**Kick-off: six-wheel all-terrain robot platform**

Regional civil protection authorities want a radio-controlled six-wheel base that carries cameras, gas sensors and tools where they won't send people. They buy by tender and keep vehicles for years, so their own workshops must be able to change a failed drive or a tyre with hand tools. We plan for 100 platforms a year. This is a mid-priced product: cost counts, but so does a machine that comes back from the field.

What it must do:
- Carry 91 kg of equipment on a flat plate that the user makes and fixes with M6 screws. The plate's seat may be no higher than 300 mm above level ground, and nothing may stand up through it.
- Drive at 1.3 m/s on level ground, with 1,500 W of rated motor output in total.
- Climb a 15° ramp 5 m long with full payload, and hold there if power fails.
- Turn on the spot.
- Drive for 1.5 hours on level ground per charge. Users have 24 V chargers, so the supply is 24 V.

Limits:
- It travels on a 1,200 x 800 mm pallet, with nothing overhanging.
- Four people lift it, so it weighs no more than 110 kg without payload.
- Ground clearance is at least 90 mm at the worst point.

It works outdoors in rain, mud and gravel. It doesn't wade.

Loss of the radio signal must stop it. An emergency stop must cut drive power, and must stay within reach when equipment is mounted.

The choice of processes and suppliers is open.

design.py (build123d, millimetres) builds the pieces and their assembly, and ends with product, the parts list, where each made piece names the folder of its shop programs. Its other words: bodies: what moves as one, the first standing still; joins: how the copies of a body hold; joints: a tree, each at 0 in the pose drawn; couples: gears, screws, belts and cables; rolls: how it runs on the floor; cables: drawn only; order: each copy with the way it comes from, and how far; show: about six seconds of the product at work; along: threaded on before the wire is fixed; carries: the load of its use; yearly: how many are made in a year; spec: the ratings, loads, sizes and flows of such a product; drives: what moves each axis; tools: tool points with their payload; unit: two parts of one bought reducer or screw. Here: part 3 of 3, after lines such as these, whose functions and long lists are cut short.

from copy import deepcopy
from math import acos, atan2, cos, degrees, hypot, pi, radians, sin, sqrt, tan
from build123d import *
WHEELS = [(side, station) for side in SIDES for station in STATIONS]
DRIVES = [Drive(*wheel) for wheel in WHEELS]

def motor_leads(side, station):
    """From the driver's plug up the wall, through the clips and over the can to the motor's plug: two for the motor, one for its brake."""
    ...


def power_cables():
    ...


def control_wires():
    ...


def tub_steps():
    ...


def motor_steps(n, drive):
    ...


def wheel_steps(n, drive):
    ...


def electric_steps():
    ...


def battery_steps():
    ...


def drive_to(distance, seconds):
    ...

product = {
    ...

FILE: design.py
    # Rails
    #   24 V, 120 A (160 A for seconds): two batteries in series > breaker > main switch > contactor > driver's plus terminal, all 6 AWG;
    #     driver's minus terminal > 150 A terminal fuse > front battery's minus. So a short from the link to a cable beyond breaker or fuse passes one of them.
    #     A short from the link to the rear battery's plus, or to its cable to the breaker, passes neither; only boots and insulation guard against it.
    #   12 V, 0.2 A: a step-down converter on the driver, for its gate drivers. 5 V, 0.1 A: a regulator behind it, for controller and receiver.
    #   24 V, 2.2 A, the run line: main switch > control fuse > stop button > contactor coil's plus > driver's control socket > brakes' plus, 16 AWG.
    #     It charges the driver's capacitors through a resistor; then the driver switches the coil's minus, and the brakes' when it drives.
    #     The button takes the power from contactor and brakes, and the controller, which reads the line, turns both bridges off.
    #     It does the same above 32 V, as when breaker or main switch opens while the motors generate.
    #   29 V, 5 A from the charger: charge socket > charge fuse > main switch's battery side; its minus goes to the driver's minus terminal.
    # Loads and inputs
    #   Three left motors, 14 A rated and 27 A peak each: the driver's left bridge; for each a 25 A fuse, a shunt, a keyed plug and two 12 AWG leads.
    #     The bridge is held back as soon as any one of them reaches 27 A, and to 14 A after ten seconds of that.
    #   Three right motors: the right bridge, likewise. There are no encoders.
    #   Six brakes, 24 V 8 W each to release: the driver's brake switch, the small poles of the motors' plugs and a two-core lead each.
    #   Receiver: 5 V, ground, throttle and steering in one four-core lead to the driver's signal socket; a coaxial lead to the aerial.
    "cables": [*power_cables(), *[lead for wheel in WHEELS for lead in motor_leads(*wheel)], *control_wires()],
    # The tub is coated once its rails are welded on, each hub once it has its flange; the tyres are inflated after their bolts are tight
    "order": [*tub_steps(), *[step for n, d in enumerate(DRIVES) for step in motor_steps(n, d)], *electric_steps(), *battery_steps(),
              *[step for n, d in enumerate(DRIVES) for step in wheel_steps(n, d)]],
    "show": [drive_to(900, 2), drive_to(-500, 2.5), drive_to(0, 1.5)],
    "spec": {"size": [660, 1041, 356], "grams": 97500, "volts": 24, "watts": 1500},
}
